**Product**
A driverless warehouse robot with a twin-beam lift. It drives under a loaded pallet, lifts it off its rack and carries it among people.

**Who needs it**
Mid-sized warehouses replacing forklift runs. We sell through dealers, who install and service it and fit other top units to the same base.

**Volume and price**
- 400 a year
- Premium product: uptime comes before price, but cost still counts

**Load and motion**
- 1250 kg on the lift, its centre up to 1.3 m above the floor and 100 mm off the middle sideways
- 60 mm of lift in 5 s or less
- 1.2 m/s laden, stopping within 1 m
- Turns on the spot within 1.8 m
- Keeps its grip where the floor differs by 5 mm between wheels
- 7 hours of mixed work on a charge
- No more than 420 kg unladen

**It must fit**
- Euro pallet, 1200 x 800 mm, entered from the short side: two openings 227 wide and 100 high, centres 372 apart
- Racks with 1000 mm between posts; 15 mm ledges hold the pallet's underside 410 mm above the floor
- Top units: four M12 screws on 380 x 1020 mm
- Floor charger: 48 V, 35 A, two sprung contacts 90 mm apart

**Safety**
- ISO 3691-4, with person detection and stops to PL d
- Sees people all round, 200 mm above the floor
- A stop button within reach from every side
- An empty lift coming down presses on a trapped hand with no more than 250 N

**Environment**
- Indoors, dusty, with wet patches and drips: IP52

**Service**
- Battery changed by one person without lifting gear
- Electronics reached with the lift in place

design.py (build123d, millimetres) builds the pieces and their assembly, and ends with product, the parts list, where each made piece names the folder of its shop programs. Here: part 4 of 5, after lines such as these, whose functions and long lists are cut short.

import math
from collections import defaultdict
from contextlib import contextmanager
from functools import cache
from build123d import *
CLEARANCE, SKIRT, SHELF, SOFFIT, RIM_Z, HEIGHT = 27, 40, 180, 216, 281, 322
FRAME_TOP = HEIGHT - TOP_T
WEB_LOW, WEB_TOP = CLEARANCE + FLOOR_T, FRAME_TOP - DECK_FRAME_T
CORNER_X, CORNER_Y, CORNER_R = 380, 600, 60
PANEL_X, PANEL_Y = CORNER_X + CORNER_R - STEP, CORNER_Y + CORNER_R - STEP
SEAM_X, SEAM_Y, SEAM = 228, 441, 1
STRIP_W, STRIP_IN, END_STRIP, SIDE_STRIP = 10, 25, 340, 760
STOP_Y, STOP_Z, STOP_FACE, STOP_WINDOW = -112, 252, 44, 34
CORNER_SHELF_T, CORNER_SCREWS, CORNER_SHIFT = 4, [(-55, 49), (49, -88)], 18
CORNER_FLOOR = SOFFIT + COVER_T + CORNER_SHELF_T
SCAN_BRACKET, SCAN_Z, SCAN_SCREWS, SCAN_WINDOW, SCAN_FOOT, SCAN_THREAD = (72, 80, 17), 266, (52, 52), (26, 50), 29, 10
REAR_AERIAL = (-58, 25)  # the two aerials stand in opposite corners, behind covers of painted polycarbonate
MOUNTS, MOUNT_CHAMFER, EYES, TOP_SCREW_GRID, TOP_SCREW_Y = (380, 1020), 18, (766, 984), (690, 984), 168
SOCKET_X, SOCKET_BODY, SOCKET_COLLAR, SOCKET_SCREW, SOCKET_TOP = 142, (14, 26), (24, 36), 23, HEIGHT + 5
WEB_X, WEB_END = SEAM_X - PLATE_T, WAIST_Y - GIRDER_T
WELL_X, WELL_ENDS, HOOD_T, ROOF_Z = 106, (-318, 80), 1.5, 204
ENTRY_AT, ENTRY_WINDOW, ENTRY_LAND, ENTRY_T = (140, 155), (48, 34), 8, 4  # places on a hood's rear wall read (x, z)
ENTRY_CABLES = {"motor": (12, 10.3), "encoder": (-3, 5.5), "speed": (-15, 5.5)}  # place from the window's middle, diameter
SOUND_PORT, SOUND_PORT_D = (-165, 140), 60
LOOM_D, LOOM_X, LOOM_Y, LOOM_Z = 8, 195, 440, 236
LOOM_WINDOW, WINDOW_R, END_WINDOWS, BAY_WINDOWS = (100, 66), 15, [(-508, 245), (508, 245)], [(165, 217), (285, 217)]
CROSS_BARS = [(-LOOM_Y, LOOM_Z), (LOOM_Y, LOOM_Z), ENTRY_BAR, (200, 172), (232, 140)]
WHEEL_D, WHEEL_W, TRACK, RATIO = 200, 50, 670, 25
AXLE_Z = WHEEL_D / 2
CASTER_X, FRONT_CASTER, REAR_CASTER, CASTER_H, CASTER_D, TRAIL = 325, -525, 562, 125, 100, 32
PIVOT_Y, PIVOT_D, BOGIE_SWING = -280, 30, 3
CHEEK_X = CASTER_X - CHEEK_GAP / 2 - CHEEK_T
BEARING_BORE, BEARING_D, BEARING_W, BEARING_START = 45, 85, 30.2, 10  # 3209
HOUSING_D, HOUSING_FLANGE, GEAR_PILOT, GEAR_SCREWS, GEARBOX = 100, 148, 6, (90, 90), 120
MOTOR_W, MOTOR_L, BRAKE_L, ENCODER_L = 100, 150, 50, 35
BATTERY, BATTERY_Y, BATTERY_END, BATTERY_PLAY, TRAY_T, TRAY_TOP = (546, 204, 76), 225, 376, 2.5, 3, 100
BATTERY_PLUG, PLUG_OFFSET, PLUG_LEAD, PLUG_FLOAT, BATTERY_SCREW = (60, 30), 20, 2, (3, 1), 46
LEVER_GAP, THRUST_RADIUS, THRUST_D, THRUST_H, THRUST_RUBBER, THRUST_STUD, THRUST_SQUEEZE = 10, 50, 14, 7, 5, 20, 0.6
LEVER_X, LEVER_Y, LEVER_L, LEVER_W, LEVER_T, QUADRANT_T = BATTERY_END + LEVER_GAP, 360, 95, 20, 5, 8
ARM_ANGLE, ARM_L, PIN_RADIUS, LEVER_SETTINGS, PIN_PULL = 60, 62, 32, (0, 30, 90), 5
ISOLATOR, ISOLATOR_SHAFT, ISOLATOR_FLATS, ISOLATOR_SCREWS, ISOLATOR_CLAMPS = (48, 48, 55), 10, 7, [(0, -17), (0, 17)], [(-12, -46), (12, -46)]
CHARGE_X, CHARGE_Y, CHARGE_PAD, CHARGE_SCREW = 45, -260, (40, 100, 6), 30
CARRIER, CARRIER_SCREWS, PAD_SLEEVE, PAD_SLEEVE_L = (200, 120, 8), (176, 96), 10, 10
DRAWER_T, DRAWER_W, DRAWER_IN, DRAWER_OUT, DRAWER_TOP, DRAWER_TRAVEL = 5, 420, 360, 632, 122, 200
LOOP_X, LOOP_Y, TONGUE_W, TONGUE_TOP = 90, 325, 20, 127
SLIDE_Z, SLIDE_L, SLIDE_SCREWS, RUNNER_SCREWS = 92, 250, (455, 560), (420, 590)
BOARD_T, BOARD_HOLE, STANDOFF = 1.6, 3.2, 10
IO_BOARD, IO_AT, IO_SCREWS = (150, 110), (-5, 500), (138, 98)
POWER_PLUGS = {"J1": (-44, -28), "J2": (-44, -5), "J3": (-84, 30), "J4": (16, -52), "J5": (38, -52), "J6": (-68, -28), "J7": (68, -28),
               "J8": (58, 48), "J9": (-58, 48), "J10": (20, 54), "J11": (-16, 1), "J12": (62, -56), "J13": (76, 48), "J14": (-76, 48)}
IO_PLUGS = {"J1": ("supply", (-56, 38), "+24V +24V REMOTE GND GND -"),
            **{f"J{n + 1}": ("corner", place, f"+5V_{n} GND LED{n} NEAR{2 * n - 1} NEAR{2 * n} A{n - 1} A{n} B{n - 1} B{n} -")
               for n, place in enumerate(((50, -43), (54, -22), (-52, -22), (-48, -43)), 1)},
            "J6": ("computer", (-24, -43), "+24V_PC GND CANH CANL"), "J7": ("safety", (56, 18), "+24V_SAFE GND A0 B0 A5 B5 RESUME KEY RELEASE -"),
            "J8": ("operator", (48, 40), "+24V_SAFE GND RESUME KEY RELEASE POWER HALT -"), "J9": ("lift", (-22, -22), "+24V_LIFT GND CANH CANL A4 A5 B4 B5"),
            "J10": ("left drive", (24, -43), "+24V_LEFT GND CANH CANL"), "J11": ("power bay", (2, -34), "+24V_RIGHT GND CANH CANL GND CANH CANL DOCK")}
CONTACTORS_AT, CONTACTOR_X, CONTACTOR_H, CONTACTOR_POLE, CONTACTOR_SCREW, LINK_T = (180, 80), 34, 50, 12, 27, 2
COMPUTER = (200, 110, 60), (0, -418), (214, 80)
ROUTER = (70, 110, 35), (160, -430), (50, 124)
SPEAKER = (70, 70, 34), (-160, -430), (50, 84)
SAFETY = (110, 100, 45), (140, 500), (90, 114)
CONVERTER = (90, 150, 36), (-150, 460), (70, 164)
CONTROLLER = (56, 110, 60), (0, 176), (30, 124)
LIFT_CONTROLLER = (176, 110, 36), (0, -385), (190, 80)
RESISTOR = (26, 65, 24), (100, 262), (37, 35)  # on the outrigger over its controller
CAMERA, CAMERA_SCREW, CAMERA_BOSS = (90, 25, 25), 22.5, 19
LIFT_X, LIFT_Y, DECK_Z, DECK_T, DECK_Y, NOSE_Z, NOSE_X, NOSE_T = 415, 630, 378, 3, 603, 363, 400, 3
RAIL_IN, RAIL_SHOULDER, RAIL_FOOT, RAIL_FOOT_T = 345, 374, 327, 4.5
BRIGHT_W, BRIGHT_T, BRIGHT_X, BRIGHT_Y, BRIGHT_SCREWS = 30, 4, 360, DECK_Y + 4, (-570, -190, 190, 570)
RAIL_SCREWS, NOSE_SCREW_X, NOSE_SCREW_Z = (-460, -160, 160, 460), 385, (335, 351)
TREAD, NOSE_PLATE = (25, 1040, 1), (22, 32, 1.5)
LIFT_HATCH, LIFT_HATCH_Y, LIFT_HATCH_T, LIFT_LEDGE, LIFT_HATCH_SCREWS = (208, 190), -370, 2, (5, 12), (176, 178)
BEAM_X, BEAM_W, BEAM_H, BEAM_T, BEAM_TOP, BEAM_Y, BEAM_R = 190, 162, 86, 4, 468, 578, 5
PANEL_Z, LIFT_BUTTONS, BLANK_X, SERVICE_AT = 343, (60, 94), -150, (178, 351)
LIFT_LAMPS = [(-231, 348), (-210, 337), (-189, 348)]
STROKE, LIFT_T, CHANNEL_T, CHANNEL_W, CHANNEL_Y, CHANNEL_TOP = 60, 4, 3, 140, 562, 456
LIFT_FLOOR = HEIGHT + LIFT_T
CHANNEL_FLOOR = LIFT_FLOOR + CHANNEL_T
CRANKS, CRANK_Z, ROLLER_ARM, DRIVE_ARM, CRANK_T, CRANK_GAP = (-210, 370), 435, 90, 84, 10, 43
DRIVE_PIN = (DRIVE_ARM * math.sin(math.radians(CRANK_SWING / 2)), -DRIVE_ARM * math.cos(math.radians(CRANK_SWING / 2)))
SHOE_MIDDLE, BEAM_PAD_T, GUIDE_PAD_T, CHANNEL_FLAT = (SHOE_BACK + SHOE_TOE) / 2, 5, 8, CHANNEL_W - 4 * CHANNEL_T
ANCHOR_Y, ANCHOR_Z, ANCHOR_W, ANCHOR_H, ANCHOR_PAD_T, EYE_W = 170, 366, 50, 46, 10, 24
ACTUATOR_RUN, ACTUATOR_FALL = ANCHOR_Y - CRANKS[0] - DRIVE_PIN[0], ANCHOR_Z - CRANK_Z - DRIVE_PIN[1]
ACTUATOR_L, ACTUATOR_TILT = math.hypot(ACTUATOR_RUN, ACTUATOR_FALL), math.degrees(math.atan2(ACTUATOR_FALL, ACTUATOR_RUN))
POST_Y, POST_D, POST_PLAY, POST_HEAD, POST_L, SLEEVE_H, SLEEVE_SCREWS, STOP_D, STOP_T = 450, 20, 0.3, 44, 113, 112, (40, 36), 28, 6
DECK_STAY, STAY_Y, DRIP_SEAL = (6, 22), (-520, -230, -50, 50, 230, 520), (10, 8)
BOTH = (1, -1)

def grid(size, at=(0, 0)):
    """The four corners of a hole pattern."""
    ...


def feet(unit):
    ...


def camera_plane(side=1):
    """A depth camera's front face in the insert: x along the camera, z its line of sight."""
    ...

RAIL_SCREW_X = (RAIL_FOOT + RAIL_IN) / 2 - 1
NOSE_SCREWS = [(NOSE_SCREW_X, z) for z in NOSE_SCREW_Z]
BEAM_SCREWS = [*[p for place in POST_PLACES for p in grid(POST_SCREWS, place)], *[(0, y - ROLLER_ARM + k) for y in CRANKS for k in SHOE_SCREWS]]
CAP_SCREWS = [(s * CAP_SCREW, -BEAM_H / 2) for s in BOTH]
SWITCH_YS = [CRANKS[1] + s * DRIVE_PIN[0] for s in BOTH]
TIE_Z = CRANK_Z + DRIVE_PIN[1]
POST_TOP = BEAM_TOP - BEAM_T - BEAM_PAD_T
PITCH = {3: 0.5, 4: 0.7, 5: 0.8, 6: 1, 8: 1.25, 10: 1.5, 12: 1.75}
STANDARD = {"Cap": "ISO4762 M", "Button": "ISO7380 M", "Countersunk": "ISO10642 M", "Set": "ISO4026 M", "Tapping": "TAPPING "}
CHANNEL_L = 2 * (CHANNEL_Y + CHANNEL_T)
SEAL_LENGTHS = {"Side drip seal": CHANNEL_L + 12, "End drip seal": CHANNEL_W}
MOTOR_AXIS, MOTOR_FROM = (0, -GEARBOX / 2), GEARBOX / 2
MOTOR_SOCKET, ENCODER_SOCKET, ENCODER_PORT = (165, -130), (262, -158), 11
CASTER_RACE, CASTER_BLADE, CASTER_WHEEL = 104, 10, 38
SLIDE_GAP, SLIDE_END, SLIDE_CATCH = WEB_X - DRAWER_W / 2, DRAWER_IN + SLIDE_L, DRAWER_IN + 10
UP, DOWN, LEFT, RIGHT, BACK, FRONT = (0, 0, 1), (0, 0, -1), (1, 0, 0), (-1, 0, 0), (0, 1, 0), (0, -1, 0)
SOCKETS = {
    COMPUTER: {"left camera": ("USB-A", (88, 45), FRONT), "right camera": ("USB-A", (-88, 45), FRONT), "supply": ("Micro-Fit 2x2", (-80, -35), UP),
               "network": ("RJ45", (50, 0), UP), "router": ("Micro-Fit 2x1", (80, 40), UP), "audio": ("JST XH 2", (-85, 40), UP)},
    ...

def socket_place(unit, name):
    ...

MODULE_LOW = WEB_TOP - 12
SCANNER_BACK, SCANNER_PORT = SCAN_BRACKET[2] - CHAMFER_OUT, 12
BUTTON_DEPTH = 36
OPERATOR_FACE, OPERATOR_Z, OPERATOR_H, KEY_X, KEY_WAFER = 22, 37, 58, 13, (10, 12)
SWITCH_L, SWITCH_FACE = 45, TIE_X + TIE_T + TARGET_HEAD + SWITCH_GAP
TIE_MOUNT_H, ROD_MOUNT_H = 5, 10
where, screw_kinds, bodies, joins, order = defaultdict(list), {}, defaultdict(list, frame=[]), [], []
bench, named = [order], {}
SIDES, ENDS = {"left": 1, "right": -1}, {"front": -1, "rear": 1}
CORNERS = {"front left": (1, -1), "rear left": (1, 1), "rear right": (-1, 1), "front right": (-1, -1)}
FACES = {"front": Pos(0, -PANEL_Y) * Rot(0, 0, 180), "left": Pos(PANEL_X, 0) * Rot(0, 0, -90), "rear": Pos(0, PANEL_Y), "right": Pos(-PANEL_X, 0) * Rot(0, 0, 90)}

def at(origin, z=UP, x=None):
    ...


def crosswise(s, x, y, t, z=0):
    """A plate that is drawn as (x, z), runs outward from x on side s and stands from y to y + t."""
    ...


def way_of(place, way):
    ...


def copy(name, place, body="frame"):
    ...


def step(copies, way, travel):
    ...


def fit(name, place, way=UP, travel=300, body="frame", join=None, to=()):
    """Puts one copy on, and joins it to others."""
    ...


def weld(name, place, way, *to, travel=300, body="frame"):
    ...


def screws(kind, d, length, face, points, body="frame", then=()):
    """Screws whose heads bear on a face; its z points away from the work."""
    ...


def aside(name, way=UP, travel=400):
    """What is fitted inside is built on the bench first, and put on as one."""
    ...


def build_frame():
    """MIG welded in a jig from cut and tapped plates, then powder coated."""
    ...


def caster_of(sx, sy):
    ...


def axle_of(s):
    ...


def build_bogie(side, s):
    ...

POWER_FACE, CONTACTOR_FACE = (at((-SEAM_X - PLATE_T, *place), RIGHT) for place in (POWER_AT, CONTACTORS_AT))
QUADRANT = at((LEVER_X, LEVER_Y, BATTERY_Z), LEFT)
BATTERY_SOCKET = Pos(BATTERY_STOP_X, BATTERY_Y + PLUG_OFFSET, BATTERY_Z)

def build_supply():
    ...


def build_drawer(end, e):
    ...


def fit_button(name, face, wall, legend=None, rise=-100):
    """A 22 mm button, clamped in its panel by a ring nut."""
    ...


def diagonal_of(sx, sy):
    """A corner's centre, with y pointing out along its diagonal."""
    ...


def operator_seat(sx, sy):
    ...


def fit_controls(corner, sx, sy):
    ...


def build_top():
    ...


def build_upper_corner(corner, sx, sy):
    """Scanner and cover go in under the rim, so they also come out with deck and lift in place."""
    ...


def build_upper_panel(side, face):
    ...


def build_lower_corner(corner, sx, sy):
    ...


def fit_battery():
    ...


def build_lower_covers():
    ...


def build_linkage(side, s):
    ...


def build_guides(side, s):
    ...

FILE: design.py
def build_lift():
    with aside("lift frame"):
        base = fit("Lift base", Pos(0, 0, HEIGHT))
        channels = []
        for s in BOTH:
            channels.append(weld("Lift channel", Pos(s * BEAM_X, 0), UP, base))
            weld("Anchor pad", Pos(s * BEAM_X, ANCHOR_Y, CHANNEL_FLOOR), UP, channels[-1])
            for e in BOTH:
                named[s, e, "guide pad"] = weld("Guide pad", Pos(s * BEAM_X, e * POST_Y, CHANNEL_FLOOR), UP, channels[-1])
            for y in (CHANNEL_Y, -CHANNEL_Y - CHANNEL_T):
                weld("Channel end", crosswise(1, s * BEAM_X, y, CHANNEL_T), UP, channels[-1], base)
        for y in STAY_Y:
            weld("Deck stay", crosswise(1, 0, y - DECK_STAY[0] / 2, DECK_STAY[0]), UP, *channels)
    screws("Cap", 12, 35, Pos(0, 0, CHANNEL_FLOOR), grid(MOUNTS))
    place = Pos(*LIFT_CONTROLLER[1], LIFT_FLOOR)
    named[LIFT_CONTROLLER, 1] = fit("Lift controller", place), place
    screws("Button", 4, 6, Pos(0, 0, LIFT_FLOOR + 3), feet(LIFT_CONTROLLER))
    for side, s in SIDES.items():
        build_linkage(side, s)
        build_guides(side, s)
        for state, y in zip(("down", "up"), SWITCH_YS):
            named[side, state] = fit("End switch", at((s * (BEAM_X - SWITCH_FACE), y, TIE_Z), (-s, 0, 0)), [(-s * 40, 0, 0), (0, 0, 150)])
            fit("Switch nut", at((s * (BEAM_X - CHANNEL_W / 2), y, TIE_Z), (-s, 0, 0)), [(-s * 40, 0, 0), (0, 0, 150)])
        fit("Lift rail", Rot(0, 0, 90 - 90 * s))
        screws("Cap", 4, 8, Pos(s * RAIL_SCREW_X, 0, LIFT_FLOOR + RAIL_FOOT_T), [(0, y) for y in RAIL_SCREWS])
    for sx, sy in CORNERS.values():
        fit("Lift corner" if sx == sy else "Opposite lift corner", Pos(sx * LIFT_X, sy * LIFT_Y) * Rot(0, 0, 90 - 90 * sy))
    fit("Lift rear panel", Pos(0, LIFT_Y), BACK, 100)
    with aside("lift front panel", FRONT, 120):
        panel = fit("Lift front panel", Pos(0, -LIFT_Y) * Rot(0, 0, 180))
        face = at((0, -LIFT_Y, 0), FRONT)
        named["lift", "stop"] = fit_button("Stop button", face * Pos(0, PANEL_Z), NOSE_T, "Lift stop plate")
        for x in LIFT_BUTTONS:
            fit_button("Push button", face * Pos(x, PANEL_Z), NOSE_T)
        for name, spot in (*[("Panel lamp", p) for p in LIFT_LAMPS], ("Blanking plug", (BLANK_X, PANEL_Z)), ("Service socket", SERVICE_AT)):
            fit(name, face * Pos(*spot), FRONT, 40, join="snap", to=[panel])
    for e in BOTH:
        step([copy("Nose plate", at((s * NOSE_SCREW_X, e * LIFT_Y, PANEL_Z), (0, e, 0))) for s in BOTH], (0, e, 0), 40)
        screws("Button", 5, 40, at((0, e * (LIFT_Y + NOSE_PLATE[2]), 0), (0, e, 0)), [(s * x, -e * z) for s in BOTH for x, z in NOSE_SCREWS])
    wire_lift()
    with aside("lift deck"):
        deck = named["lift deck"] = fit("Lift deck", Pos(0, 0, DECK_Z - DECK_T))
        ledge = weld("Hatch frame", Pos(0, LIFT_HATCH_Y, DECK_Z - 2 * DECK_T), DOWN, deck)
    fit("Lift hatch gasket", Pos(0, LIFT_HATCH_Y, DECK_Z - DECK_T), join="glue", to=[ledge])
    fit("Lift hatch", Pos(0, LIFT_HATCH_Y, DECK_Z - LIFT_HATCH_T))
    screws("Countersunk", 3, 8, Pos(0, LIFT_HATCH_Y, DECK_Z), grid(LIFT_HATCH_SCREWS))
    for side, s in SIDES.items():
        for name, across, turns in (("Side drip seal", CHANNEL_W, (90, 270)), ("End drip seal", CHANNEL_L, (0, 180))):
            for turn in turns:
                place = Pos(s * BEAM_X, 0, DECK_Z) * Rot(0, 0, turn) * Pos(0, across / 2)
                fit(name, place, [way_of(place, (0, 10, 5)), (0, 0, 150)], join="glue", to=[deck])
        named[side, "bright strip"] = fit("Bright strip", Pos(s * BRIGHT_X, 0, DECK_Z))
        screws("Countersunk", 4, 12, Pos(s * BRIGHT_X, 0, DECK_Z + BRIGHT_T), [(0, y) for y in BRIGHT_SCREWS])
        fit("Strip tread", Pos(s * BRIGHT_X, 0, DECK_Z + BRIGHT_T), join="glue", to=[named[side, "bright strip"]])
        body, top = f"{side} beam", Pos(s * BEAM_X, 0, BEAM_TOP)
        with aside(body):
            beam = named[side, "beam"] = fit("Beam", top, body=body)
            ends = [top * at((0, e * BEAM_Y, 0), (0, e, 0), (-e, 0, 0)) for e in BOTH]
            for end in ends:
                weld("Beam end", end * Pos(0, 0, -LIFT_T), DOWN, beam, body=body)
            for e, y in zip(BOTH, CRANKS):
                weld("Post pad", Pos(s * BEAM_X, e * POST_Y, POST_TOP), DOWN, beam, body=body)
                weld("Beam pad", Pos(s * BEAM_X, y - ROLLER_ARM + SHOE_MIDDLE, POST_TOP), DOWN, beam, body=body)
            for e, end in zip(BOTH, ends):
                fit("Beam cap", end, (0, e, 0), 50, body)
                screws("Tapping", 4.2, 16, end * at((0, 0, -LIFT_T), DOWN, RIGHT), CAP_SCREWS, body)
        screws("Countersunk", 5, 16, top, BEAM_SCREWS, body)


def fit_grommets():
    for k, s in enumerate(BOTH, 1):
        ways = [[(-s * 100, 0, 0), (0, 0, -130), (0, y / 2, 0)] for y, _ in END_WINDOWS]
        ways += [[(-s * 19, 0, 0), (0, BATTERY_Y - y, 0), (0, 0, 200)] for y, _ in BAY_WINDOWS]
        for place, way in zip(END_WINDOWS + BAY_WINDOWS, ways):
            fit("Grommet", at((s * WEB_X, *place), (-s, 0, 0)), way, join="glue", to=[f"Web-{k}"])


def build():
    build_frame()
    fit_grommets()
    fit("Sound membrane", at((SOUND_PORT[0], WELL_ENDS[0] - HOOD_T, SOUND_PORT[1]), FRONT), [(0, -60, 0), (80, 0, 0), (0, 0, 250)], join="glue", to=["Opposite motor hood-1"])
    build_supply()
    for end, e in ENDS.items():
        build_drawer(end, e)
    for side, s in SIDES.items():
        build_bogie(side, s)
        named[side, "socket"] = fit("Signal socket" if s > 0 else "Module socket", Pos(s * SOCKET_X, 0))
    screws("Cap", 3, 8, Pos(0, 0, FRAME_TOP + 3), grid((2 * SOCKET_X, 2 * SOCKET_SCREW)))
    for corner, signs in CORNERS.items():
        fit_controls(corner, *signs)
    open_frame = len(order)
    build_top()
    for corner, signs in CORNERS.items():
        build_upper_corner(corner, *signs)
    for side, face in FACES.items():
        build_upper_panel(side, face)
    # The looms are laid in the open frame; what is fitted after them is plugged in as it goes on.
    closing, order[open_frame:] = order[open_frame:], []
    wire_base()
    order.extend(closing)
    for corner, signs in CORNERS.items():
        build_lower_corner(corner, *signs)
    fit_battery()
    build_lower_covers()
    build_lift()


# ======== Motion
def mechanism():
    joints, stops, loops, couples, drives, wheels = [], [], [], [], [], []

    def joint(name, kind, on, moves, place, axis, **more):
        joints.append({"name": name, "type": kind, "on": on, "moves": moves, "at": place, "axis": axis, **more})

    for side, s in SIDES.items():
        arm, x = f"{side} bogie", s * BEAM_X
        # The floor sets the bogie: it rocks as its wheel and caster cross a sill.
        joint(f"{side} bogie pivot", "hinge", "frame", arm, (s * CASTER_X, PIVOT_Y, AXLE_Z), LEFT, range=[-BOGIE_SWING, BOGIE_SWING], holds_by="load")
        stops += [{"joint": f"{side} bogie pivot", "at": e * BOGIE_SWING, "between": pair} for e, pair in zip(BOTH, named[side, "bogie stops"])]
        joint(f"{side} wheel", "hinge", arm, f"{side} drive wheel", (s * TRACK / 2, 0, AXLE_Z), LEFT)
        joint(f"{side} motor", "hinge", arm, f"{side} rotor", (s * (CHEEK_X + MOTOR_AXIS[1]), -MOTOR_FROM - MOTOR_L / 2, AXLE_Z), BACK)
        couples.append({"follows": f"{side} motor", "drive": f"{side} wheel", "ratio": s * RATIO, "unit": True,
                        "between": [named[side, "Gearbox input"], named[side, "Gearbox output"]]})
        # 2.9 N m x 25 x 0.9 = 65 N m; 690 degrees a second are 1.2 m/s.
        drives.append({"joint": f"{side} wheel", "by": [named[side, "Motor stator"], named[side, "Motor rotor"]], "rated": 65, "peak": 160, "speed": 690, "brake": True})
        wheels.append([f"{side} wheel", named[side, "tyre"]])

        front, rear = [(x, y + DRIVE_PIN[0], TIE_Z) for y in CRANKS]
        joint(f"{side} lift", "slide", "frame", f"{side} beam", (x, POST_Y, POST_TOP), UP, range=[0, STROKE])
        stops += [{"joint": f"{side} lift", "at": end, "between": pair} for end, pair in zip((0, STROKE), named[side, "stops"])]
        for end, y in zip(("front", "rear"), CRANKS):
            joint(f"{side} {end} crank pivot", "hinge", "frame", f"{side} {end} crank", (x, y, CRANK_Z), RIGHT)
        joint(f"{side} tie pin", "hinge", f"{side} front crank", f"{side} tie bars", front, LEFT)
        joint(f"{side} actuator eye", "hinge", "frame", f"{side} actuator", (x, ANCHOR_Y, ANCHOR_Z), LEFT)
        joint(f"{side} actuator stroke", "slide", f"{side} actuator", f"{side} actuator rod", front, (0, -ACTUATOR_RUN / ACTUATOR_L, -ACTUATOR_FALL / ACTUATOR_L))
        loops += [{"between": [f"{side} tie bars", f"{side} rear crank"], "at": rear, "axis": LEFT},
                  {"between": [f"{side} actuator rod", f"{side} front crank"], "at": front, "axis": LEFT},
                  {"between": [f"{side} beam", f"{side} front crank"], "at": (x, CRANKS[0] - ROLLER_ARM, CRANK_Z), "axis": LEFT, "type": "slot", "along": BACK}]
        # 14 kN at the rod x 78 / 90 x 0.92 = 11 kN at the beam: enough for the rated pallet 140 off centre.
        drives.append({"joint": f"{side} lift", "by": named[side, "actuator"], "rated": 11000, "peak": 11000, "speed": 15, "brake": True})
    for corner, (sx, sy) in CORNERS.items():
        carrier = "frame" if sy > 0 else f"{corner.split()[1]} bogie"
        x, y = caster_of(sx, sy)
        joint(f"{corner} swivel", "hinge", carrier, f"{corner} caster fork", (x, y, CASTER_RACE), UP)
        joint(f"{corner} caster", "hinge", f"{corner} caster fork", f"{corner} caster wheels", (x, y + TRAIL, CASTER_D / 2), LEFT)
        wheels.append([f"{corner} caster", *named[corner, "tyres"]])

    for end, e in ENDS.items():
        for side in SIDES:
            lock, spot = named[end, side, "lock"]
            joint(f"{end} {side} lock", "hinge", f"{end} drawer", f"{end} {side} lock stud", spot, (0, e, 0), holds_by=lock)
        joint(f"{end} slides", "slide", "frame", f"{end} drawer", (WEB_X - SLIDE_GAP / 2, e * WEB_END, SLIDE_Z), (0, e, 0), range=[0, DRAWER_TRAVEL],
              after={f"{end} {side} lock": 90 for side in SIDES})
        stops += [{"joint": f"{end} slides", "at": 0, "between": [named[end, "cover"], f"End beam-{1 + (e < 0)}"]},
                  {"joint": f"{end} slides", "at": DRAWER_TRAVEL, "between": named[end, "slide"]}]
    plunger, seat = named["lock pin"]
    joint("battery lever pivot", "hinge", "frame", "battery lever", tuple(QUADRANT.position), RIGHT, range=[0, LEVER_SETTINGS[-1]],
          after={"lock pin pull": PIN_PULL}, holds_by=[plunger[0], "Lever bracket-1"])
    # The plunger's own spring drives it home
    joint("lock pin pull", "slide", "battery lever", "lock pin", tuple(seat.position), LEFT, range=[0, PIN_PULL], holds_by="hand")
    stops += [{"joint": "battery lever pivot", "at": angle, "between": ["Battery lever-1", named["lever stop"]]} for angle in (0, LEVER_SETTINGS[-1])]
    stops += [{"joint": "lock pin pull", "at": end, "between": plunger} for end in (0, PIN_PULL)]
    return {"joints": joints, "stops": stops, "loops": loops, "couples": couples, "drives": drives,
            "bends": [["Thrust pad-1", "Battery-1"]], "rolls": {"along": FRONT, "wheels": wheels}}


# ======== Parts list
BLACK, PLASTIC, GLOSS, ZINC = "#24262a paint", "#1c1d20 plastic", "#2b2e33 paint", "zinc steel"
MADE = {
    ("structural steel S355", BLACK): ["Floor", "Web", "Bulkhead", "Cross beam", "End beam", "Outrigger", "Pivot seat", "Caster seat", "Caster rib", "Caster gusset", "Deck frame",
                                       "Mount boss", "Inner cheek", "Outer cheek", "Bogie web", "Caster pad", "Skirt stay", "Anchor pad", "Guide pad", "Beam pad", "Post pad",
                                       "Deck stay", "Bay outrigger"],
    ("mild steel S235", BLACK): ["Side girder", "Corner shelf", "Scanner shelf", "Stop bracket", "End stay", "Panel lug", "Battery tray", "Battery stop", "Lever bracket",
                                 "Cross bar", "Loom bar", "Lift base", "Lift channel", "Channel end", "Beam end", "Lift front panel", "Lift rear panel", "Wheel guard", "Bay floor"],
    ("mild steel S235", GLOSS): ["Beam", "Lift hatch"],
    ("aluminium 5052-H32", GLOSS): ["Lift deck", "Hatch frame"],
    ("mild steel S235", ZINC): ["Keeper", "Wheel ring"],
    ("structural steel S355", ZINC): ["Crank plate", "Crank hub", "Tie bar", "Actuator anchor", "Pivot block", "Battery lever", "Stop washer"],
    ("steel C45", "blackened steel"): ["Bearing housing", "Wheel hub"],
    ("alloy steel 42CrMo4", "blackened steel"): ["Pivot pin", "Crank pin", "Drive pin", "Roller pin", "Anchor pin", "Guide post", "Roller shoe"],
    ("steel DC01", BLACK): ["Side hatch", "Front cover", "Rear cover", "Front panel", "Rear panel", "Side panel", "Lower corner", "Corner lid", "Scanner lid",
                            "Scanner corner", "Motor hood", "Opposite motor hood", "Front roof", "Rear roof", "Nose plate"],
    ("aluminium 6061-T6", "aluminium"): ["Top plate", "Guide sleeve", "Scanner bracket"],
    ("aluminium 5052-H32", "aluminium"): ["Deck hatch", "Bright strip", "Camera bracket", "Front drawer", "Rear drawer", "Power panel"],
    ("aluminium 6063-T6", "#4a4d52 paint"): ["Lift rail"],
    ("copper", "tin"): ["Charging pad", "Contactor link"],
    ("PC-ABS", PLASTIC): ["Rim corner", "Scanner rim corner", "End rim", "Side rim", "Beam cap", "Lift corner", "Opposite lift corner"],
    ("PC", "#eef6ff plastic"): ["Signal lens"],
    ("PA12", "#24262a plastic"): ["Camera insert"],
    ("PC", BLACK): ["Upper corner", "Operator corner"],
    ("phenolic laminate", "#4a2c1a plastic"): ["Pad carrier"],
    ("rubber NBR", "black rubber"): ["Deck pad"],
    ("foam", "black rubber"): ["Hatch gasket", "Socket gasket", "Guard gasket", "Soffit gasket", "Cable seal", "Lift hatch gasket"],
    ("FR4", "green plastic"): ["Power board", "Interface board", "Light board"],
}


def thread(d, start, end, male=False, pitch=None):
    return {"male": male, "d": d, "pitch": pitch or PITCH[d], "from": start, "to": end}


def parts_list():
    pieces = {name: {"folder": name.lower().replace(" ", "_"), "material": material, "finish": finish} for (material, finish), names in MADE.items() for name in names}
    pieces.update({name: {"bought": f"{STANDARD[kind]}{d}x{length}", "finish": "blackened steel"} for name, (kind, d, length) in screw_kinds.items()})
    pieces["Pin clip"] = {"bought": "DIN6799 12"}
    pieces["Thrust nut"] = {"bought": "ISO4032 M6"}

    def buy(name, what, material, finish, grams, *threads):
        pieces[name] = {"bought": what, "material": material, "finish": finish, "grams": grams, **({"threads": threads} if threads else {})}

    def upright(d, points, z0, z1, **kind):
        return [thread(d, (*p, z0), (*p, z1), **kind) for p in points]

    middle = [(0, 0)]
    gearmotor = "servo gearmotor 48 V 900 W, IP65, with 25:1 helical-bevel gearbox, lip seal, 24 V spring brake 3.2 N m and PL d safety encoder with two outputs"
    buy("Gearbox case", gearmotor, "aluminium", "grey paint", 4200, *upright(10, grid(GEAR_SCREWS), 0, -20))
    for name, finish, grams in (("Gearbox output", "steel", 1500), ("Gearbox input", "steel", 200), ("Motor stator", "black paint", 3100),
                                ("Motor rotor", "steel", 1300), ("Motor brake", ZINC, 900), ("Motor encoder", "black plastic", 250)):
        buy(name, gearmotor, "steel", finish, grams)
    wheel, caster = "drive wheel 200 x 50, polyurethane on cast iron, 1000 kg", "heavy-duty twin-wheel swivel castor 100 x 38, NDI polyurethane cast on iron, ball bearings, 750 kg"
    buy("Wheel centre", wheel, "cast iron", "light grey paint", 2600)
    buy("Drive tyre", wheel, "polyurethane", "#0f6b45 plastic", 450)
    buy("Caster plate", caster, "steel", ZINC, 720)
    buy("Caster fork", caster, "steel", ZINC, 1250)
    buy("Caster wheel", caster, "cast iron", "light grey paint", 850)
    buy("Caster tyre", caster, "polyurethane", "#a4574a plastic", 160)
    for name, grams in (("Bearing inner", 250), ("Bearing outer", 390)):
        buy(name, "double-row angular ball bearing 3209-2RS, 45 x 85 x 30.2", "steel", "steel", grams)
    buy("Lock nut", "self-locking shaft nut KM9, M45 x 1.5", "steel", "steel", 120, *upright(BEARING_BORE, middle, 0, BEARING_START, pitch=1.5))
    buy("Shaft key", "parallel key DIN 6885 A 8 x 7 x 50", "steel", "steel", 21)
    for name, size, grams in (("Pivot bush", "flanged bush 30 x 34 x 26", 48), ("Crank bush", "flanged bush 17 x 19 x 20", 10),
                              ("Guide bush", "flanged bush 20 x 23 x 41.5", 36), ("Tie bush", "bush 17 x 19 x 6", 3),
                              ("Drive bush", "bush 17 x 19 x 10", 5)):
        buy(name, f"PTFE-lined bronze {size}", "bronze", "bronze", grams)
    buy("Buffer", "rubber buffer 20 x 20 with M6 stud", "rubber", "black rubber", 16, *upright(6, middle, 0, 10, male=True))
    buy("Front buffer", "rubber buffer 40 x 40 with M8 stud", "rubber", "black rubber", 85, *upright(8, middle, 0, 10, male=True))
    buy("Block dowel", "dowel pin ISO 8734 8 m6 x 24", "steel", "steel", 9)
    buy("Sleeve dowel", "dowel pin ISO 8734 5 m6 x 20", "steel", "steel", 3)
    buy("Circlip", "retaining ring for bores DIN 472 85 x 3", "spring steel", "blackened steel", 36)
    for name, length in SEAL_LENGTHS.items():
        buy(name, f"self-adhesive EPDM lip seal 10 x 8, {length} long", "rubber", "black rubber", round(length / 28))
    buy("Roller", "needle track roller NATR17-PP, 17 x 40 x 21", "steel", "steel", 145)
    buy("Battery", "lithium NMC battery pack 47.7 V 34.2 Ah with fuse and a BMS that runs off its cells, cuts charge and discharge, and reports by CAN", "aluminium", "dark grey paint", 14000)
    buy("Battery socket", "floating blind-mating battery connector 60 V 80 A with three signal contacts", "PA6", "black plastic", 140)
    isolator = "rotary DC isolating switch 60 V 63 A with cage clamps, closed at 0 and open from 30 to 90 degrees"
    buy("Isolator", isolator, "PA6", "dark grey plastic", 170, *upright(4, ISOLATOR_SCREWS, -QUADRANT_T, -QUADRANT_T - 10))
    buy("Isolator shaft", isolator, "steel", ZINC, 50, *upright(5, middle, LEVER_T - 0.2, LEVER_T - 10.2))
    plunger = "spring-loaded index plunger M10 x 1, pin 6"
    buy("Lock pin body", plunger, "steel", ZINC, 13, *upright(10, middle, 0, 0.5 - LEVER_T, male=True, pitch=1))
    buy("Lock pin", plunger, "steel", "red plastic", 10)
    buy("Pad sleeve", "flanged spacer for M6, 10 long", "brass", "brass", 6)
    spindle = "clamping spindle M6 x 20 with a bonded rubber cone 14"
    buy("Thrust pad", spindle, "rubber", "black rubber", 1)
    buy("Thrust stud", spindle, "steel", ZINC, 6, *upright(6, middle, THRUST_H, THRUST_H + THRUST_STUD, male=True))
    buy("Drawer spacer", "flanged spacer for M5, 8 x 13", "brass", "brass", 4)
    buy("Drawer seal", f"self-adhesive EPDM lip seal 10 x 10.5, {2 * WEB_X} long", "rubber", "black rubber", 18)
    buy("Breather", "self-adhesive breather patch 26, membrane on a polyester carrier, IP67", "PET", "#08080a plastic", 1)
    buy("Sound membrane", "self-adhesive acoustic vent 70, polyester mesh, IP54", "PET", "#08080a plastic", 2)
    buy("Strip tread", "self-adhesive anti-slip tape 25 wide, 1040 long", "PVC", PLASTIC, 30)
    buy("Hatch grip", "self-adhesive finger pull 26 x 22", "ABS", PLASTIC, 1)
    slide = "telescopic drawer slide 250 x 36 x 13, 200 travel, 45 kg"
    buy("Slide rail", slide, "steel", ZINC, 190, *[thread(5, (0, y, 0), (5, y, 0)) for y in SLIDE_SCREWS])
    buy("Slide runner", slide, "steel", ZINC, 130, *[thread(5, (SLIDE_GAP, y, 0), (5.5, y, 0)) for y in RUNNER_SCREWS])
    buy("Computer", "fanless industrial computer 24 V 45 W with CAN and IMU", "aluminium", "aluminium", 1600)
    buy("Router", "Wi-Fi router 2.4 and 5 GHz with Ethernet switch, 24 V 6 W", "aluminium", "blue paint", 350)
    buy("Speaker", "cased loudspeaker 8 ohm 5 W", "ABS", "black plastic", 160)
    buy("Safety controller", "safety PLC PL d with speed monitor, relay output and gateway, 24 V 8 W", "PC", "yellow plastic", 650)
    buy("Converter", "DC/DC converter 48 V to 24 V 10 A with common minus; it runs while its remote pin is pulled low", "aluminium", "aluminium", 700)
    buy("Motor controller", "servo controller 48 V 25 A, 60 A peak, with ramped safe stop (SS1), safe torque off, brake output and 25 A brake chopper",
        "aluminium", "dark grey paint", 650)
    buy("Brake resistor", "aluminium-housed brake resistor 2.7 ohm, size HS100, 1500 J a pulse, with leads", "aluminium", "aluminium", 120)
    buy("Lift controller", "two-channel synchronising actuator controller 48 V 2 x 8 A", "aluminium", "dark grey paint", 620)
    buy("Contactor", "DC contactor 48 V 100 A, 24 V coil with suppressor, and mirror contact", "PA6", "black plastic", 190,
        *upright(6, [(s * CONTACTOR_POLE, 0) for s in BOTH], CONTACTOR_H, CONTACTOR_H - 12))
    buy("Module socket", "panel feed-through connector for two 2-pole Mega-Fit plugs, 60 V 23 A", "PA6", "black plastic", 15)
    buy("Signal socket", "panel feed-through connector for two 8-pole Micro-Fit 2x4 plugs, 60 V 5 A", "PA6", "black plastic", 15)
    buy("Grommet", "self-adhesive edge grommet strip for 5 mm plate, 305 long", "rubber", "black rubber", 9)
    buy("Tie mount", "self-adhesive cable tie mount 16 x 19", "PA6", "black plastic", 1)
    buy("Rod tie mount", "snap-on cable tie mount for 8 mm rod", "PA6", "black plastic", 1)
    buy("Standoff", "hexagon spacer M3 x 10, male and female", "brass", "brass", 2, *upright(3, middle, 0, -4, male=True), *upright(3, middle, STANDOFF, 3))
    buy("Scanner", "safety laser scanner 275 degrees, 24 V 7 W", "aluminium", "#0c0c0e plastic", 1150,
        *[thread(5, (x, SCANNER_BACK, z), (x, SCANNER_BACK + 10, z)) for x, z in grid(SCAN_SCREWS, (0, SCAN_Z))])
    buy("Camera", "stereo depth camera 90 x 25 x 25, USB 5 V 2 W", "aluminium", "#08080a plastic", 72,
        *upright(3, [(s * CAMERA_SCREW, 0) for s in BOTH], -CAMERA[2], 5 - CAMERA[2]))
    buy("Floor sensor", "infrared proximity sensor 5 V 0.1 W with lead", "ABS", "black plastic", 6)
    buy("End status strip", "RGB LED strip 340 in a diffuser profile, 5 V 1.5 W", "PC", "#1e9bff plastic", 45)
    buy("Side status strip", "RGB LED strip 760 in a diffuser profile, 5 V 3 W", "PC", "#1e9bff plastic", 100)
    barrel = upright(22, middle, 0, -14, male=True, pitch=1)
    buy("Stop button", "emergency stop button 22 mm, two break contacts, 24 V 3 A", "PA6", "#d8281c plastic", 40, *barrel)
    buy("Push button", "push button 22 mm, 24 V 1 A", "PA6", "#3a3d44 plastic", 22, *barrel)
    buy("Button nut", "knurled ring nut M22 x 1", "PA6", "black plastic", 2, *upright(22, middle, 0, -6, pitch=1))
    buy("Stop plate", "yellow legend plate 30 x 46", "PC", "#e8c520 plastic", 1)
    buy("Lift stop plate", "yellow legend plate 66 x 28", "PC", "#e8c520 plastic", 2)
    buy("Panel lamp", "snap-in LED indicator 7 mm, 24 V 0.2 W", "PA6", "white plastic", 3)
    buy("Blanking plug", "snap-in blanking plug 16", "PA6", PLASTIC, 2)
    buy("Service socket", "snap-in service socket 7 mm, two poles, 24 V", "PA6", "black plastic", 3)
    buy("Hatch lock", "captive slotted panel screw M5 with 26 mm cup", "steel", "steel", 18, *upright(5, middle, 0, -7, male=True))
    fastener = "snap-in quarter-turn fastener with 26 mm cup, spring and detent, grip 6 to 7"
    buy("Drawer lock", fastener, "PA6", "light grey plastic", 2)
    buy("Drawer lock stud", fastener, "steel", "steel", 11)
    operator = "operator panel 24 V with power, resume and stop buttons, and key switch for mode and brake release"
    buy("Operator panel", operator, "ABS", PLASTIC, 220)
    buy("Mode key", "key with tag; the barrel's wafers keep it in", "steel", "dark grey plastic", 15)
    buy("Aerial", "dual-band Wi-Fi aerial with coaxial lead", "ASA", "black plastic", 90)
    buy("Rear aerial", "dual-band Wi-Fi stub aerial with M5 stud and coaxial lead", "ASA", "black plastic", 25, *upright(5, middle, 0, -CORNER_SHELF_T, male=True))
    actuator = "linear actuator 48 V 8 A 14 kN, 60 stroke, 15 mm/s, with spur gears, ball screw, load brake, end switches, wiper, Hall feedback and a push-only eye slotted 60"
    buy("Actuator", actuator, "aluminium", "grey paint", 4100)
    buy("Actuator rod", actuator, "steel", "steel", 900)
    buy("End switch", "inductive proximity switch M12 x 1, quasi-flush, 6 mm range, 10 to 30 V, with lead", "brass", "chrome", 30, *upright(12, middle, 0, SWITCH_L - 5, male=True, pitch=1))
    buy("Switch nut", "sensor lock nut M12 x 1", "brass", "chrome", 4, *upright(12, middle, 0, 4, pitch=1))
    return pieces


# ======== Wiring
# Rails
#   48 V 40 A           battery (BMS, fuse) -> isolator on the battery lever -> power board
#   charge 35 A         pads -> F5, F6 (25 A each) -> ideal diode -> 48 V; off the charger the pads are dead
#   48 V switched 38 A  two contactors in series -> F1, F2 (25 A, AWG10) -> motor controllers; F3 (20 A, AWG12) -> lift controller
#   24 V 10 A           F4 (7.5 A) -> converter -> interface board, with a fuse each for computer, safety controller, either drive and the lift
#   5 V 5 A             interface board, with a fuse for each corner -> light boards, status strips, floor sensors: 3.9 A with all lit white
#   braking 2.4 kW      when the pack takes no charge, each motor controller's chopper holds its rail at 57 V on a 2.7 ohm resistor (21 A for 1.2 s);
# The power button pulls the converter's remote pin low; the interface board then holds it, and lets go once the computer has shut down.
# The safety controller checks both mirror contacts, charges the switched rail through 47 ohms for a second, and only then closes the contactors.
# Loads and inputs
#   wheel motors (19 A, 46 A for 2 s at low speed) and their 24 V brakes: motor controllers, which draw 19 A at most, by the motor cables
#   safety encoders: one output to the motor controller, by the encoder cable; the other to the safety controller, in the loom
#   lift actuators (8 A): lift controller, by the actuator leads; it stops them by their Hall count, and the end switches confirm it
#   scanners: safety controller and router, in the looms; cameras: computer, by USB
#   floor sensors, and the pads' voltage (DOCK): interface board, by the looms
#   CAN: computer, battery, drives and lift, terminated in the first and the last; the looms list its twisted pairs as single wires
#   five stop buttons: in series on two channels, by the looms, and from the signal socket straight to the lift's button, to the safety controller;
#   the drives ramp down, then torque and contactors go off and the brakes close
LENGTHS = {
    "Battery plus": [115, 130, 130, 322], "Isolator return": [347, 120, 120, 320], "Battery minus": [65, 320], "Plus pad": [150, 84, 160, 140, 300],
    "Minus pad": [150, 95, 165, 145, 340], "Contactor feed": [105], "Contactor return": [395], "Module supply": [460, 75, 155],
    "Left drive supply": [44, 41, 485, 115, 115, 295], "Left motor cable": [295, 245], "Left encoder cable": [340, 355],
    "Left resistor lead": [115], "Right resistor lead": [115],
    "Right drive supply": [41, 44, 195], "Right motor cable": [295, 250], "Right encoder cable": [325, 355], "Logic supply": [125], "Stop loop": [140],
    "Computer network": [145], "Router supply": [115], "Speaker lead": [110], "Left camera cable": [95], "Right camera cable": [95],
    "Left loom": [93, 130, 125, 130, 130, 125, 125, 350, 91, 120, 365, 91, 115, 175, 125, 80, 220, 150, 170, 60, 200, 130, 80, 220, 150, 180, 60, 135, 150,
                  130, 190, 180, 240, 185, 350, 205, 175, 200, 200, 180, 140, 285, 250, 245, 125, 275, 180],
    "Right loom": [93, 130, 125, 130, 130, 125, 125, 350, 95, 120, 350, 90, 115, 155, 170, 125, 80, 220, 150, 180, 60, 195, 130, 80, 220, 150, 170, 60, 135,
                   130, 150, 210, 135, 180, 185, 350, 165, 135, 200, 200, 260, 295, 200, 145, 155, 115, 120, 240, 145, 185, 165, 260, 300],
    "Front left end sensor": [100], "Front left side sensor": [100], "Rear left end sensor": [100], "Rear left side sensor": [100],
    "Rear right end sensor": [100], "Rear right side sensor": [100], "Front right end sensor": [100], "Front right side sensor": [100],
    "Lift supply": [145, 115, 128], "Lift signals": [128, 115, 150, 125, 145, 205], "Left actuator lead": [225, 130], "Right actuator lead": [225, 130],
    "Lift switches": [75, 88, 88, 176, 104, 104, 54, 120, 95, 120, 95], "Lift panel": [65, 110, 135, 220, 180, 100, 80, 60],
}
LOOM_TIES = (415, 325, 200, 80, -45, -170, -290, -410)
TRUNK_Z, FORK_Y = LOOM_Z + LOOM_D + 10.5, 497
LOOM_BUNDLES = {("rear", "left"): 16.5, ("rear", "right"): 17.6, ("front", "left"): 10.6, ("front", "right"): 6.8}
harnesses = []


def harness(name, ends, *runs, wires=(), cables=(), cover=None, after=None):
    """runs: names of ends, holds and the points between them, or (cover, run); the free lengths come from LENGTHS."""
    holds, laid, lengths = {}, [], iter(LENGTHS.get(name, ()))
    for run in runs:
        (sheath, run), via, points = run if isinstance(run, tuple) else (cover, run), [], []
        for stop in run:
            if isinstance(stop, tuple):
                points.append(stop)
                continue
            if isinstance(stop, dict):
                label = next((key for key, hold in holds.items() if hold is stop), f"h{len(holds) + 1}")
                holds[label], stop = stop, label
            via += [next(lengths, 0), *points, stop] if via else [stop]
            points = []
        laid.append({"via": via, "cover": sheath} if sheath else via)
    harnesses.append({"name": name, "after": after or bench[-1][-1]["put"][-1], "ends": ends, "holds": holds, "runs": laid,
                      "wires": wires, "cables": cables})


def lead(name, start, finish, *way, wires=(), cable=None, **words):
    """A harness with two ends; wires: net, pin, pin, size and colour, amps."""
    harness(name, {"a": start, "b": finish}, ["a", *way, "b"], wires=between("a", "b", wires),
            cables=[{**cable, "from": "a", "to": "b"}] if cable else [], **words)


def between(start, finish, wires):
    return [[net, f"{start}.{a}", f"{finish}.{b}", *rest] for net, a, b, *rest in wires]


COLOURS = ["red", "black", "yellow", "green", "white", "brown", "blue", "grey", "violet"]


def pin_to_pin(nets, size="", amps=0.1):
    """The first two wires carry the supply."""
    return [[net, str(n), str(n), f"{size} {COLOURS[n - 1]}".strip(), amps if n < 3 else 0.1] for n, net in enumerate(nets.split(), 1) if net != "-"]


def terminal(on, by, place, spot, out, row=None, **words):
    return {"on": on, "by": by, "at": tuple((place * Pos(spot)).position), "out": way_of(place, out), **({"row": way_of(place, row)} if row else {}), **words}


def unit_socket(unit, name, side=1):
    on, place = named[unit, side]
    plug, _, out = SOCKETS[unit][name]
    return terminal(on, plug, place, socket_place(unit, name), out, LEFT, keyed="label and length")


def board_socket(board, reference, **words):
    return {"board": board, "ref": reference, "keyed": "label and length", **words}


def loom_ties(s, z, ys):
    return [{"tie": f"Loom bar-{1 + (s < 0)}", "at": (s * LOOM_X, y, z), "along": BACK} for y in ys]


def bar_ties(bar, side, *xs):
    y, z = CROSS_BARS[bar - 1]
    return [{"tie": f"Cross bar-{bar}", "at": (x, y + side[0], z + side[1]), "along": LEFT} for x in xs]


def mounted_tie(mount, place, height):
    return {"tie": mount, "at": tuple((place * Pos(0, 0, height)).position), "along": way_of(place, BACK)}


def across_bar(bar, x, turn, d):
    """A mount on a cross bar, turned from upright toward the front, for a bundle d across."""
    place = Pos(x, *CROSS_BARS[bar - 1]) * Rot(turn, 0, 0)
    way = [way_of(place, (0, 0, 20)), (-x, 0, 0), (0, -40 if bar in (2, 3) else 35, 0), (0, 0, 200)]
    return mounted_tie(fit("Rod tie mount", place, way, join="snap", to=[f"Cross bar-{bar}"]), place, ROD_MOUNT_H + d / 2)


def through_hood(s, cable):
    """A drive's cable is tied behind the hood, and passes its seal."""
    offset, d = ENTRY_CABLES[cable]
    x = s * (ENTRY_AT[0] + offset)
    return across_bar(3, x, 0, d), (x, WELL_ENDS[1] - 6, ENTRY_AT[1])


def stuck_on(piece, place, d, *way):
    return mounted_tie(fit("Tie mount", place, [*way, (0, 0, 320)], join="glue", to=[piece]), place, TIE_MOUNT_H + d / 2)


def breakout(spot, along):
    return {"at": spot, "along": along}


def module_socket(side, plug, z, out):
    return terminal(named[side, "socket"], plug, Pos(), (SIDES[side] * SOCKET_X, 0, z), out, BACK if side == "left" else LEFT)


def encoder_port(side, rise):
    """The encoder's upper (1) or lower (-1) output."""
    s = SIDES[side]
    return terminal(named[side, "Motor encoder"], "M12 8", axle_of(s), (ENCODER_SOCKET[0], -s * rise * ENCODER_PORT, ENCODER_SOCKET[1]), RIGHT, keyed="label and length")


NETWORK = {"kind": "Cat6 patch cable", "d": 4.5}
SCANNER_CABLE = {"kind": "4x0.34 cable", "d": 4.7, "cores": [  # M12, A-coded, to IEC 60947-5-2
    ["+24V_SAFE", "1", "1", "brown", 0.3], ["OSSD1", "2", "2", "white", 0.1], ["GND", "3", "3", "blue", 0.3], ["OSSD2", "4", "4", "black", 0.1]]}
ENCODER_CABLE = {"kind": "8x0.14 screened robot cable", "d": 5.5, "cores": pin_to_pin("+5V GND A+ A- B+ B- Z+ Z-")}
COAX = {"kind": "coax RG316", "d": 2.5}
MODULE_SUPPLY, MODULE_SIGNALS = pin_to_pin("LIFT GND", "AWG12 silicone", 16), pin_to_pin(IO_PLUGS["J9"][2], "AWG24", 0.3)


def post(reference):
    return board_socket("Power board-1", reference, by="ring M5", out=RIGHT)


def over(reference, high, rise=0):
    """A point off a terminal of the power board."""
    return tuple((Pos(0, 0, rise) * POWER_FACE * Pos(*POWER_PLUGS[reference], high)).position)

def wire_power():
    here, board = Pos(), "Power board-1"
    pole = lambda y: terminal("Battery socket-1", "lead", BATTERY_SOCKET, (-26, y, BATTERY_PLUG[1] / 2), UP)
    clamps = [terminal("Isolator-1", "ferrule", QUADRANT, (x, ISOLATOR[1] / 2, z), BACK) for x, z in ISOLATOR_CLAMPS]
    lead("Battery plus", pole(-18), clamps[0], *bar_ties(5, (-7.5, 0), -110, 15, 140), (190, 258, 172), (228, 296, 204), (300, 335, 185),
         wires=[["PACK", 1, 1, "10 mm2 silicone red", 40]])
    lead("Isolator return", clamps[1], post("J1"), (300, 358, 192), (228, 316, 206), (185, 278, 172), *bar_ties(5, (7.5, 0), 125, 10, -105), (-180, 254, 170),
         (-225, 272, 206), (-265, 286, 208), over("J1", 70, 30), wires=[["+48V", 1, 1, "10 mm2 silicone red", 40]])
    lead("Battery minus", pole(4), post("J2"), stuck_on("Web-2", at((-WEB_X, 252, 155), LEFT), 6.5, (50, 0, 0)), (-225, 258, 222), (-265, 282, 226),
         over("J2", 91, 30), wires=[["GND", 1, 1, "10 mm2 silicone black", 40]])
    for s, name, net, reference, colour, screw in ((-1, "Plus pad", "PAD", "J4", "orange", 2), (1, "Minus pad", "GND", "J5", "black", 0)):
        lug = terminal(named["pad screws"][screw], "ring M6", here, (s * CHARGE_X, CHARGE_Y + CHARGE_SCREW, WEB_LOW + PAD_SLEEVE_L), BACK, UP)
        lead(name, lug, post(reference), *[stuck_on("Floor-1", Pos(*p, WEB_LOW), 6.5) for p in ((s * 30, -75), (s * 15 - 25, 5))], across_bar(3, s * 12 - 70, 45, 6.5),
             across_bar(4, s * 10 - 128, 0, 6.5), (s * 8 - 165, 280 + s * 8, 195), (-225, 306 + s * 7, 200), over(reference, 65, 22),
             wires=[[net, 1, 1, f"10 mm2 silicone {colour}", 35]])
    for s, screw, name, net, reference, way in zip(BOTH, named["pole screws"], ("Contactor feed", "Contactor return"), ("+48V", "SWITCHED"), ("J6", "J7"),
                                                   ([(-292, 258, 95), (-290, 270, 130)], [(-305, 150, 50), (-365, 250, 70), (-330, 385, 120)])):
        lug = terminal(screw, "ring M6", CONTACTOR_FACE, (s * (CONTACTOR_X + CONTACTOR_POLE), 0, CONTACTOR_H), LEFT if s > 0 else BACK, UP)
        lead(name, lug, post(reference), *way, wires=[[net, 1, 1, "10 mm2 silicone red", 38]])
    lead("Module supply", board_socket(board, "J10"), module_socket("right", "Mega-Fit 2x1", MODULE_LOW, DOWN), (-320, 350, 130), (-305, 335, 215), (-225, 322, 232),
         (-175, 280, 232), *loom_ties(-1, LOOM_Z, (180, 110)), (-152, 20, 245), wires=MODULE_SUPPLY)


def wire_drive(side, s):
    title, axle = side.capitalize(), axle_of(s)
    way = [(-345, 245, 95), (-358, 205, 140)] if s < 0 else [(-345, 395, 130), (-315, 330, 205), (-225, 300, 218), (-165, 255, 165),
                                           *bar_ties(4, (0, -8), -100, 10, 120), (225, 195, 200), (300, 190, 205), (335, 188, 178)]
    plus, minus = ("J8", "J13") if s > 0 else ("J9", "J14")
    fork = breakout(tuple((Vector(over(plus, 65, 6)) + Vector(over(minus, 65, 6))) / 2), RIGHT)
    harness(f"{title} drive supply", {"plus": post(plus), "minus": post(minus), "drive": unit_socket(CONTROLLER, "supply", s)},
            ["plus", fork], ["minus", fork], [fork, *way, "drive"],
            wires=[["GND", "minus.1", "drive.1", "AWG10 silicone black", 19], [side.upper(), "plus.1", "drive.2", "AWG10 silicone red", 19]])
    # M23 power socket: its leading contact 3 is the frame.
    cores = [[net, n, n, f"AWG14 silicone {colour}", 19] for n, net, colour in ((1, "U", "brown"), (2, "V", "black"), (6, "W", "grey"))]
    cores += [["FRAME", 3, 3, "AWG16 silicone green-yellow"], ["BRAKE+", 4, 4, "AWG16 silicone red", 0.6], ["BRAKE-", 5, 5, "AWG16 silicone blue", 0.6]]
    lead(f"{title} motor cable", unit_socket(CONTROLLER, "motor", s), terminal(named[side, "Motor stator"], "M23 6", axle, (MOTOR_SOCKET[0], 0, MOTOR_SOCKET[1]), RIGHT),
         (s * 335, 138, 180), (s * 295, 142, 210), (s * 225, 145, 205), *through_hood(s, "motor"), (s * 146, -20, 125), wires=cores, cover="braid")
    lead(f"{title} encoder cable", unit_socket(CONTROLLER, "encoder", s), encoder_port(side, -1),
         (s * 332, 163, 183), (s * 290, 167, 216), (s * 225, 168, 212), *through_hood(s, "encoder"), (s * 122, -80, 100), cable=ENCODER_CABLE)
    resistor, seat = named[RESISTOR, s]
    lead(f"{title} resistor lead", terminal(resistor, "lead", seat, (0, RESISTOR[0][1] / 2, RESISTOR[0][2] / 2), BACK, LEFT), unit_socket(CONTROLLER, "resistor", s),
         (s * 335, 222, 175), wires=pin_to_pin("CHOPPER+ CHOPPER-", "AWG16 silicone", 4), cover="twisted")


def wire_drawers():
    lead("Logic supply", unit_socket(CONVERTER, "out"), board_socket("Interface board-1", "J1"), (-95, 522, 125),
         wires=[*[["+24V", n, n, "AWG18 red", 5] for n in (1, 2)], ["REMOTE", 3, 3, "AWG22 yellow", 0.1], *[["GND", n, n, "AWG18 black", 5] for n in (4, 5)]])
    lead("Stop loop", board_socket("Interface board-1", "J7"), unit_socket(SAFETY, "board"), (62, 522, 115), (105, 535, 128),
         wires=pin_to_pin(IO_PLUGS["J7"][2], "AWG22", 1.2), cover="braid")
    lead("Computer network", unit_socket(COMPUTER, "network"), unit_socket(ROUTER, "computer"), (96, -418, 160), cable=NETWORK)
    lead("Router supply", unit_socket(COMPUTER, "router"), unit_socket(ROUTER, "supply"), (112, -382, 138), wires=pin_to_pin("+24V_PC GND", "AWG22", 0.3))
    lead("Speaker lead", unit_socket(COMPUTER, "audio"), unit_socket(SPEAKER, "audio"), (-112, -390, 132), wires=pin_to_pin("AUDIO+ AUDIO-", "AWG24", 0.8), cover="twisted")
    for k, (side, s) in enumerate(SIDES.items(), 1):
        view = Pos(0, -PANEL_Y) * camera_plane(s).location
        lead(f"{side.capitalize()} camera cable", unit_socket(COMPUTER, f"{side} camera"), terminal(f"Camera-{k}", "USB-C", view, (0, 0, -CAMERA[2]), DOWN, LEFT),
             cable={"kind": "USB cable", "d": 3.5, "amps": 0.4})


class Loom:
    """The signals of one side: a trunk in spiral wrap along the loom bar, with a rolling loop to each drawer."""

    def __init__(self, side, s):
        self.side, self.s, self.ends, self.wires, self.cables = side, s, {}, [], []
        self.ties = loom_ties(s, TRUNK_Z, LOOM_TIES)
        self.tongues, self.forks, self.runs = {}, {}, [("spiral", self.ties)]
        for bar, (end, e) in enumerate(ENDS.items(), 1):
            d = LOOM_BUNDLES[end, side]
            self.tongues[e] = {"tie": f"{end.capitalize()} drawer-1", "at": (s * LOOP_X, e * LOOP_Y, TONGUE_TOP + d / 2 + 1.5), "along": BACK}
            self.forks[e] = breakout((s * (LOOP_X + LOOM_X) / 2, e * FORK_Y, TRUNK_Z), (s, 0, 0))
            loop = [(s * LOOP_X, e * y, z) for y, z in ((270, 145), (250, 190), (275, 240), (340, TRUNK_Z))]
            self.runs.append(("spiral", [self.tongues[e], *loop, across_bar(bar, s * LOOP_X, 0, d), (s * 105, e * 482, TRUNK_Z), self.forks[e],
                                         (s * 182, e * 478, TRUNK_Z), self.ties[-(e < 0)]]))
        self.safety = self.tongues[1]
        if s < 0:  # its leads to the safety controller cross the drawer as one bundle
            self.safety = breakout((20, 405, 145), (0.8, 0.6, 0))
            self.runs.append(("spiral", [self.tongues[1], (-65, 370, 143), self.safety]))

    def branch(self, name, end, *way, cover="braid"):
        self.ends[name] = end
        self.runs.append((cover, [*way, name]))
        return name

    def from_board(self, plug):
        x, y = (a + b for a, b in zip(IO_AT, IO_PLUGS[plug][1]))
        return self.branch(plug.lower(), board_socket("Interface board-1", plug), self.tongues[1], (x, y - 25, 112 + (y - 457) / 3))

    def from_unit(self, name, unit, socket, cover=None):
        end = unit_socket(unit, socket)
        x, y, z = end["at"]
        e = 1 if y > 0 else -1
        start = self.safety if unit is SAFETY else self.tongues[e]
        return self.branch(name, end, start, (x + (start["at"][0] - x) / 5, y - e * 28, z + 48), cover=cover)

    def cable(self, kind, start, finish):
        self.cables.append({**kind, "from": start, "to": finish})

    def corner(self, corner):
        """Two lights, a status strip and a stop button."""
        sx, sy = CORNERS[corner]
        spot, plug = lambda x, y, z: (sx * x, sy * y, z), f"J{list(CORNERS).index(corner) + 2}"
        board, end = self.from_board(plug), corner.split()[0]
        fork, side = (breakout(spot(x, y, 260), (sx, 0, 0)) for x, y in ((262, 474), (335, 470)))
        self.runs.append(("braid", [*([self.forks[1]] if sy > 0 else [self.ties[-1], spot(202, 460, 258)]), spot(225, 476, 262), fork, side]))
        lights = {which: self.branch(f"{end} {which} light", board_socket(named[corner, which, "light"], "J1"), *way) for which, way in (
            ("end", [fork, spot(285, 495, 234), spot(262, 540, 234), spot(254, 585, 255)]), ("side", [side, spot(370, 480, 278), spot(385, 520, 280)]))}
        first, second = (lights[which] for which in (("end", "side") if sx != sy else ("side", "end")))
        face, length = (self.side, SIDE_STRIP) if sx != sy else (end, END_STRIP)
        way = [side, spot(375, 452, 262), spot(393, 400, 275)] if sx != sy else [second, spot(250, 610, 255), spot(190, 613, 275)]
        strip = self.branch(f"{end} strip", terminal(named[face, "strip"], "JST PH 3", FACES[face], (length / 2 - 5, -STRIP_IN, SOFFIT + 8), UP, LEFT), *way)
        contacts = spot(CORNER_X + STOP_FACE + 1 - BUTTON_DEPTH, CORNER_Y + STOP_Y, STOP_Z)
        stop = self.branch(f"{end} stop", terminal(named[corner, "stop"], "ferrule", Pos(), contacts, (-sx, 0, 0), UP, pitch=3.5), side)
        nets = IO_PLUGS[plug][2].split()
        goals = [(f"{nets[0]}>+5V", f"{first}.1"), (nets[1], f"{first}.2"), (f"{nets[2]}>DIN", f"{first}.3"), (f"{nets[3]}>NEAR", f"{first}.4"), (f"{nets[4]}>NEAR", f"{second}.4"),
                 *[(net, f"{stop}.{n}") for n, net in enumerate(nets[5:9], 1)]]
        self.wires += [[net, f"{board}.{n + 1}", goal, f"AWG24 {COLOURS[n]}", 1.2 if n < 2 else 0.1] for n, (net, goal) in enumerate(goals)]
        self.wires += [[net, f"{a}.{n + 5}", f"{b}.{n + 1}", f"AWG24 {COLOURS[n]}", 0.9 if n < 2 else 0.1]
                       for a, b in ((first, second), (second, strip)) for n, net in enumerate(("+5V", "GND", "DOUT>DIN"))]

    def scanner(self, corner, supply, network):
        sx, sy = CORNERS[corner]
        for e, name, kind, start in ((1, "scanner supply", SCANNER_CABLE, supply), (-1, "scanner network", NETWORK, network)):
            port = terminal(named[corner, "scanner"], "M12 4", diagonal_of(sx, sy), (0, SCANNER_BACK, SCAN_Z + e * SCANNER_PORT), FRONT, keyed="A and D coding")
            self.cable(kind, start, self.branch(name, port, self.forks[sy], (sx * 225, sy * 520, 248 + 12 * e), (sx * 275, sy * 505, SCAN_Z + 12 * e), cover=None))

    def drive(self, plug):
        """Bus and torque-off of the motor controller in the side bay, and the wheel's safe speed."""
        s = self.s
        self.bay = breakout((s * 275, 255, 230), (s, 0, 0))
        self.runs.append(("braid", [self.ties[1], (s * 208, 278, 246), (s * 228, 260, 234), self.bay]))
        bus, control = (self.branch(name, unit_socket(CONTROLLER, name, s), self.bay, (s * 325, 242, 190)) for name in ("bus", "control"))
        self.wires += between(self.from_board(plug), bus, pin_to_pin(IO_PLUGS[plug][2], "AWG22", 0.8)[:4])
        self.wires += between(self.from_unit("drive safety", SAFETY, f"{self.side} drive", "braid"), control, pin_to_pin("STO_A 0V STO_B RELEASE", "AWG24"))
        self.cable(ENCODER_CABLE, self.from_unit("speed", SAFETY, f"{self.side} encoder"),
                   self.branch("encoder", encoder_port(self.side, 1), self.ties[2], (s * 165, 170, 240), (s * 128, 150, 190), *through_hood(s, "speed"),
                               (s * 119, -80, 125), cover=None))

    def lay(self):
        harness(f"{self.side.capitalize()} loom", self.ends, *self.runs, wires=self.wires, cables=self.cables)


def wire_left_loom():
    loom = Loom("left", 1)
    loom.corner("front left")
    loom.corner("rear left")
    loom.drive("J10")
    loom.scanner("front left", loom.from_unit("safety scanner", SAFETY, "front scanner"), loom.from_unit("router scanner", ROUTER, "scanner"))
    loom.cable(NETWORK, loom.from_unit("safety network", SAFETY, "router"), loom.from_unit("router safety", ROUTER, "safety"))
    panel = terminal("Operator panel-1", "Micro-Fit 2x4", operator_seat(1, 1), (0, -22, OPERATOR_Z), FRONT, LEFT)
    loom.wires += between(loom.from_board("J8"), loom.branch("operator", panel, loom.forks[1], (226, 510, 255), (290, 520, 258), (325, 545, 258)),
                          pin_to_pin(IO_PLUGS["J8"][2], "AWG24"))
    loom.wires += between(loom.from_board("J9"), loom.branch("module", module_socket("left", "Micro-Fit 2x4", MODULE_LOW, DOWN), loom.ties[3], (160, 15, 252)), MODULE_SIGNALS)
    aerial = terminal("Rear aerial-1", "lead", Pos(CORNER_X, CORNER_Y) * Pos(*REAR_AERIAL, CORNER_FLOOR), (0, -8, 10), FRONT)
    loom.cable(COAX, loom.branch("aerial", aerial, loom.forks[1], (226, 528, 240), (295, 560, 236), cover=None), loom.from_unit("router aerial", ROUTER, "rear aerial"))
    loom.lay()


def wire_right_loom():
    loom = Loom("right", -1)
    loom.corner("front right")
    loom.corner("rear right")
    loom.drive("J11")
    loom.scanner("rear right", loom.from_unit("safety scanner", SAFETY, "rear scanner"), loom.from_unit("safety network", SAFETY, "scanner network"))
    for k, s in enumerate(BOTH):
        coil = terminal(f"Contactor-{k + 1}", "lead", CONTACTOR_FACE, (s * CONTACTOR_X, -16, CONTACTOR_H - 5), UP, LEFT)
        loom.wires += between("drive safety", loom.branch(f"coil {k + 1}", coil, loom.bay, (-345, 250, 185), (-355, 205 + 20 * s, 115)),
                              [[f"K{k + 1}_{net}", 5 + 4 * k + n, n + 1, f"AWG24 {COLOURS[n]}", 0.3] for n, net in enumerate(("COIL+", "COIL-", "TEST", "MIRROR"))])
    loom.wires += between("drive safety", loom.branch("precharge", board_socket("Power board-1", "J3"), loom.bay, (-305, 258, 185), (-300, 256, 110)),
                          [["PRE", 13, 1, "AWG24 red", 0.1], ["GND", 14, 2, "AWG24 black", 0.1]])
    tie = stuck_on("Web-2", at((-SEAM_X, 352, 266), RIGHT, UP), 2.5, (-50, 0, 0))
    loom.wires += between("j11", loom.branch("dock", board_socket("Power board-1", "J12"), loom.bay, (-290, 290, 262), tie, (-275, 398, 215)),
                          [["DOCK", 8, 1, "AWG24 white", 0.1]])
    pack = terminal("Battery socket-1", "JST PH 3", BATTERY_SOCKET, (-28, BATTERY_PLUG[0] / 2, 0), BACK, LEFT)
    tie = stuck_on("Web-2", at((-WEB_X, 322, 155), LEFT), 4, (50, 0, 0))
    loom.wires += between("j11", loom.branch("battery", pack, loom.ties[1], (-205, 318, 215), tie, (-200, 316, 95)),
                          [[net, 5 + n, 1 + n, f"AWG24 {COLOURS[n + 1]}", 0.1] for n, net in enumerate(("GND", "CANH", "CANL"))])
    loom.wires += between(loom.branch("logic feed", board_socket("Power board-1", "J11"), loom.bay, (-335, 275, 200), (-330, 312, 125)),
                          loom.from_unit("converter", CONVERTER, "in", "braid"), pin_to_pin("LOGIC GND", "AWG18", 5.5))
    loom.wires += between(loom.from_board("J6"), loom.from_unit("computer", COMPUTER, "supply", "braid"), pin_to_pin(IO_PLUGS["J6"][2], "AWG20", 2.2))
    aerial = terminal("Aerial-1", "lead", operator_seat(-1, -1), (0, -20.2, OPERATOR_Z), FRONT)
    loom.cable(COAX, loom.branch("aerial", aerial, loom.forks[-1], (-225, -505, 252), (-320, -540, 258), cover=None),
               loom.from_unit("router aerial", ROUTER, "aerial"))
    loom.lay()
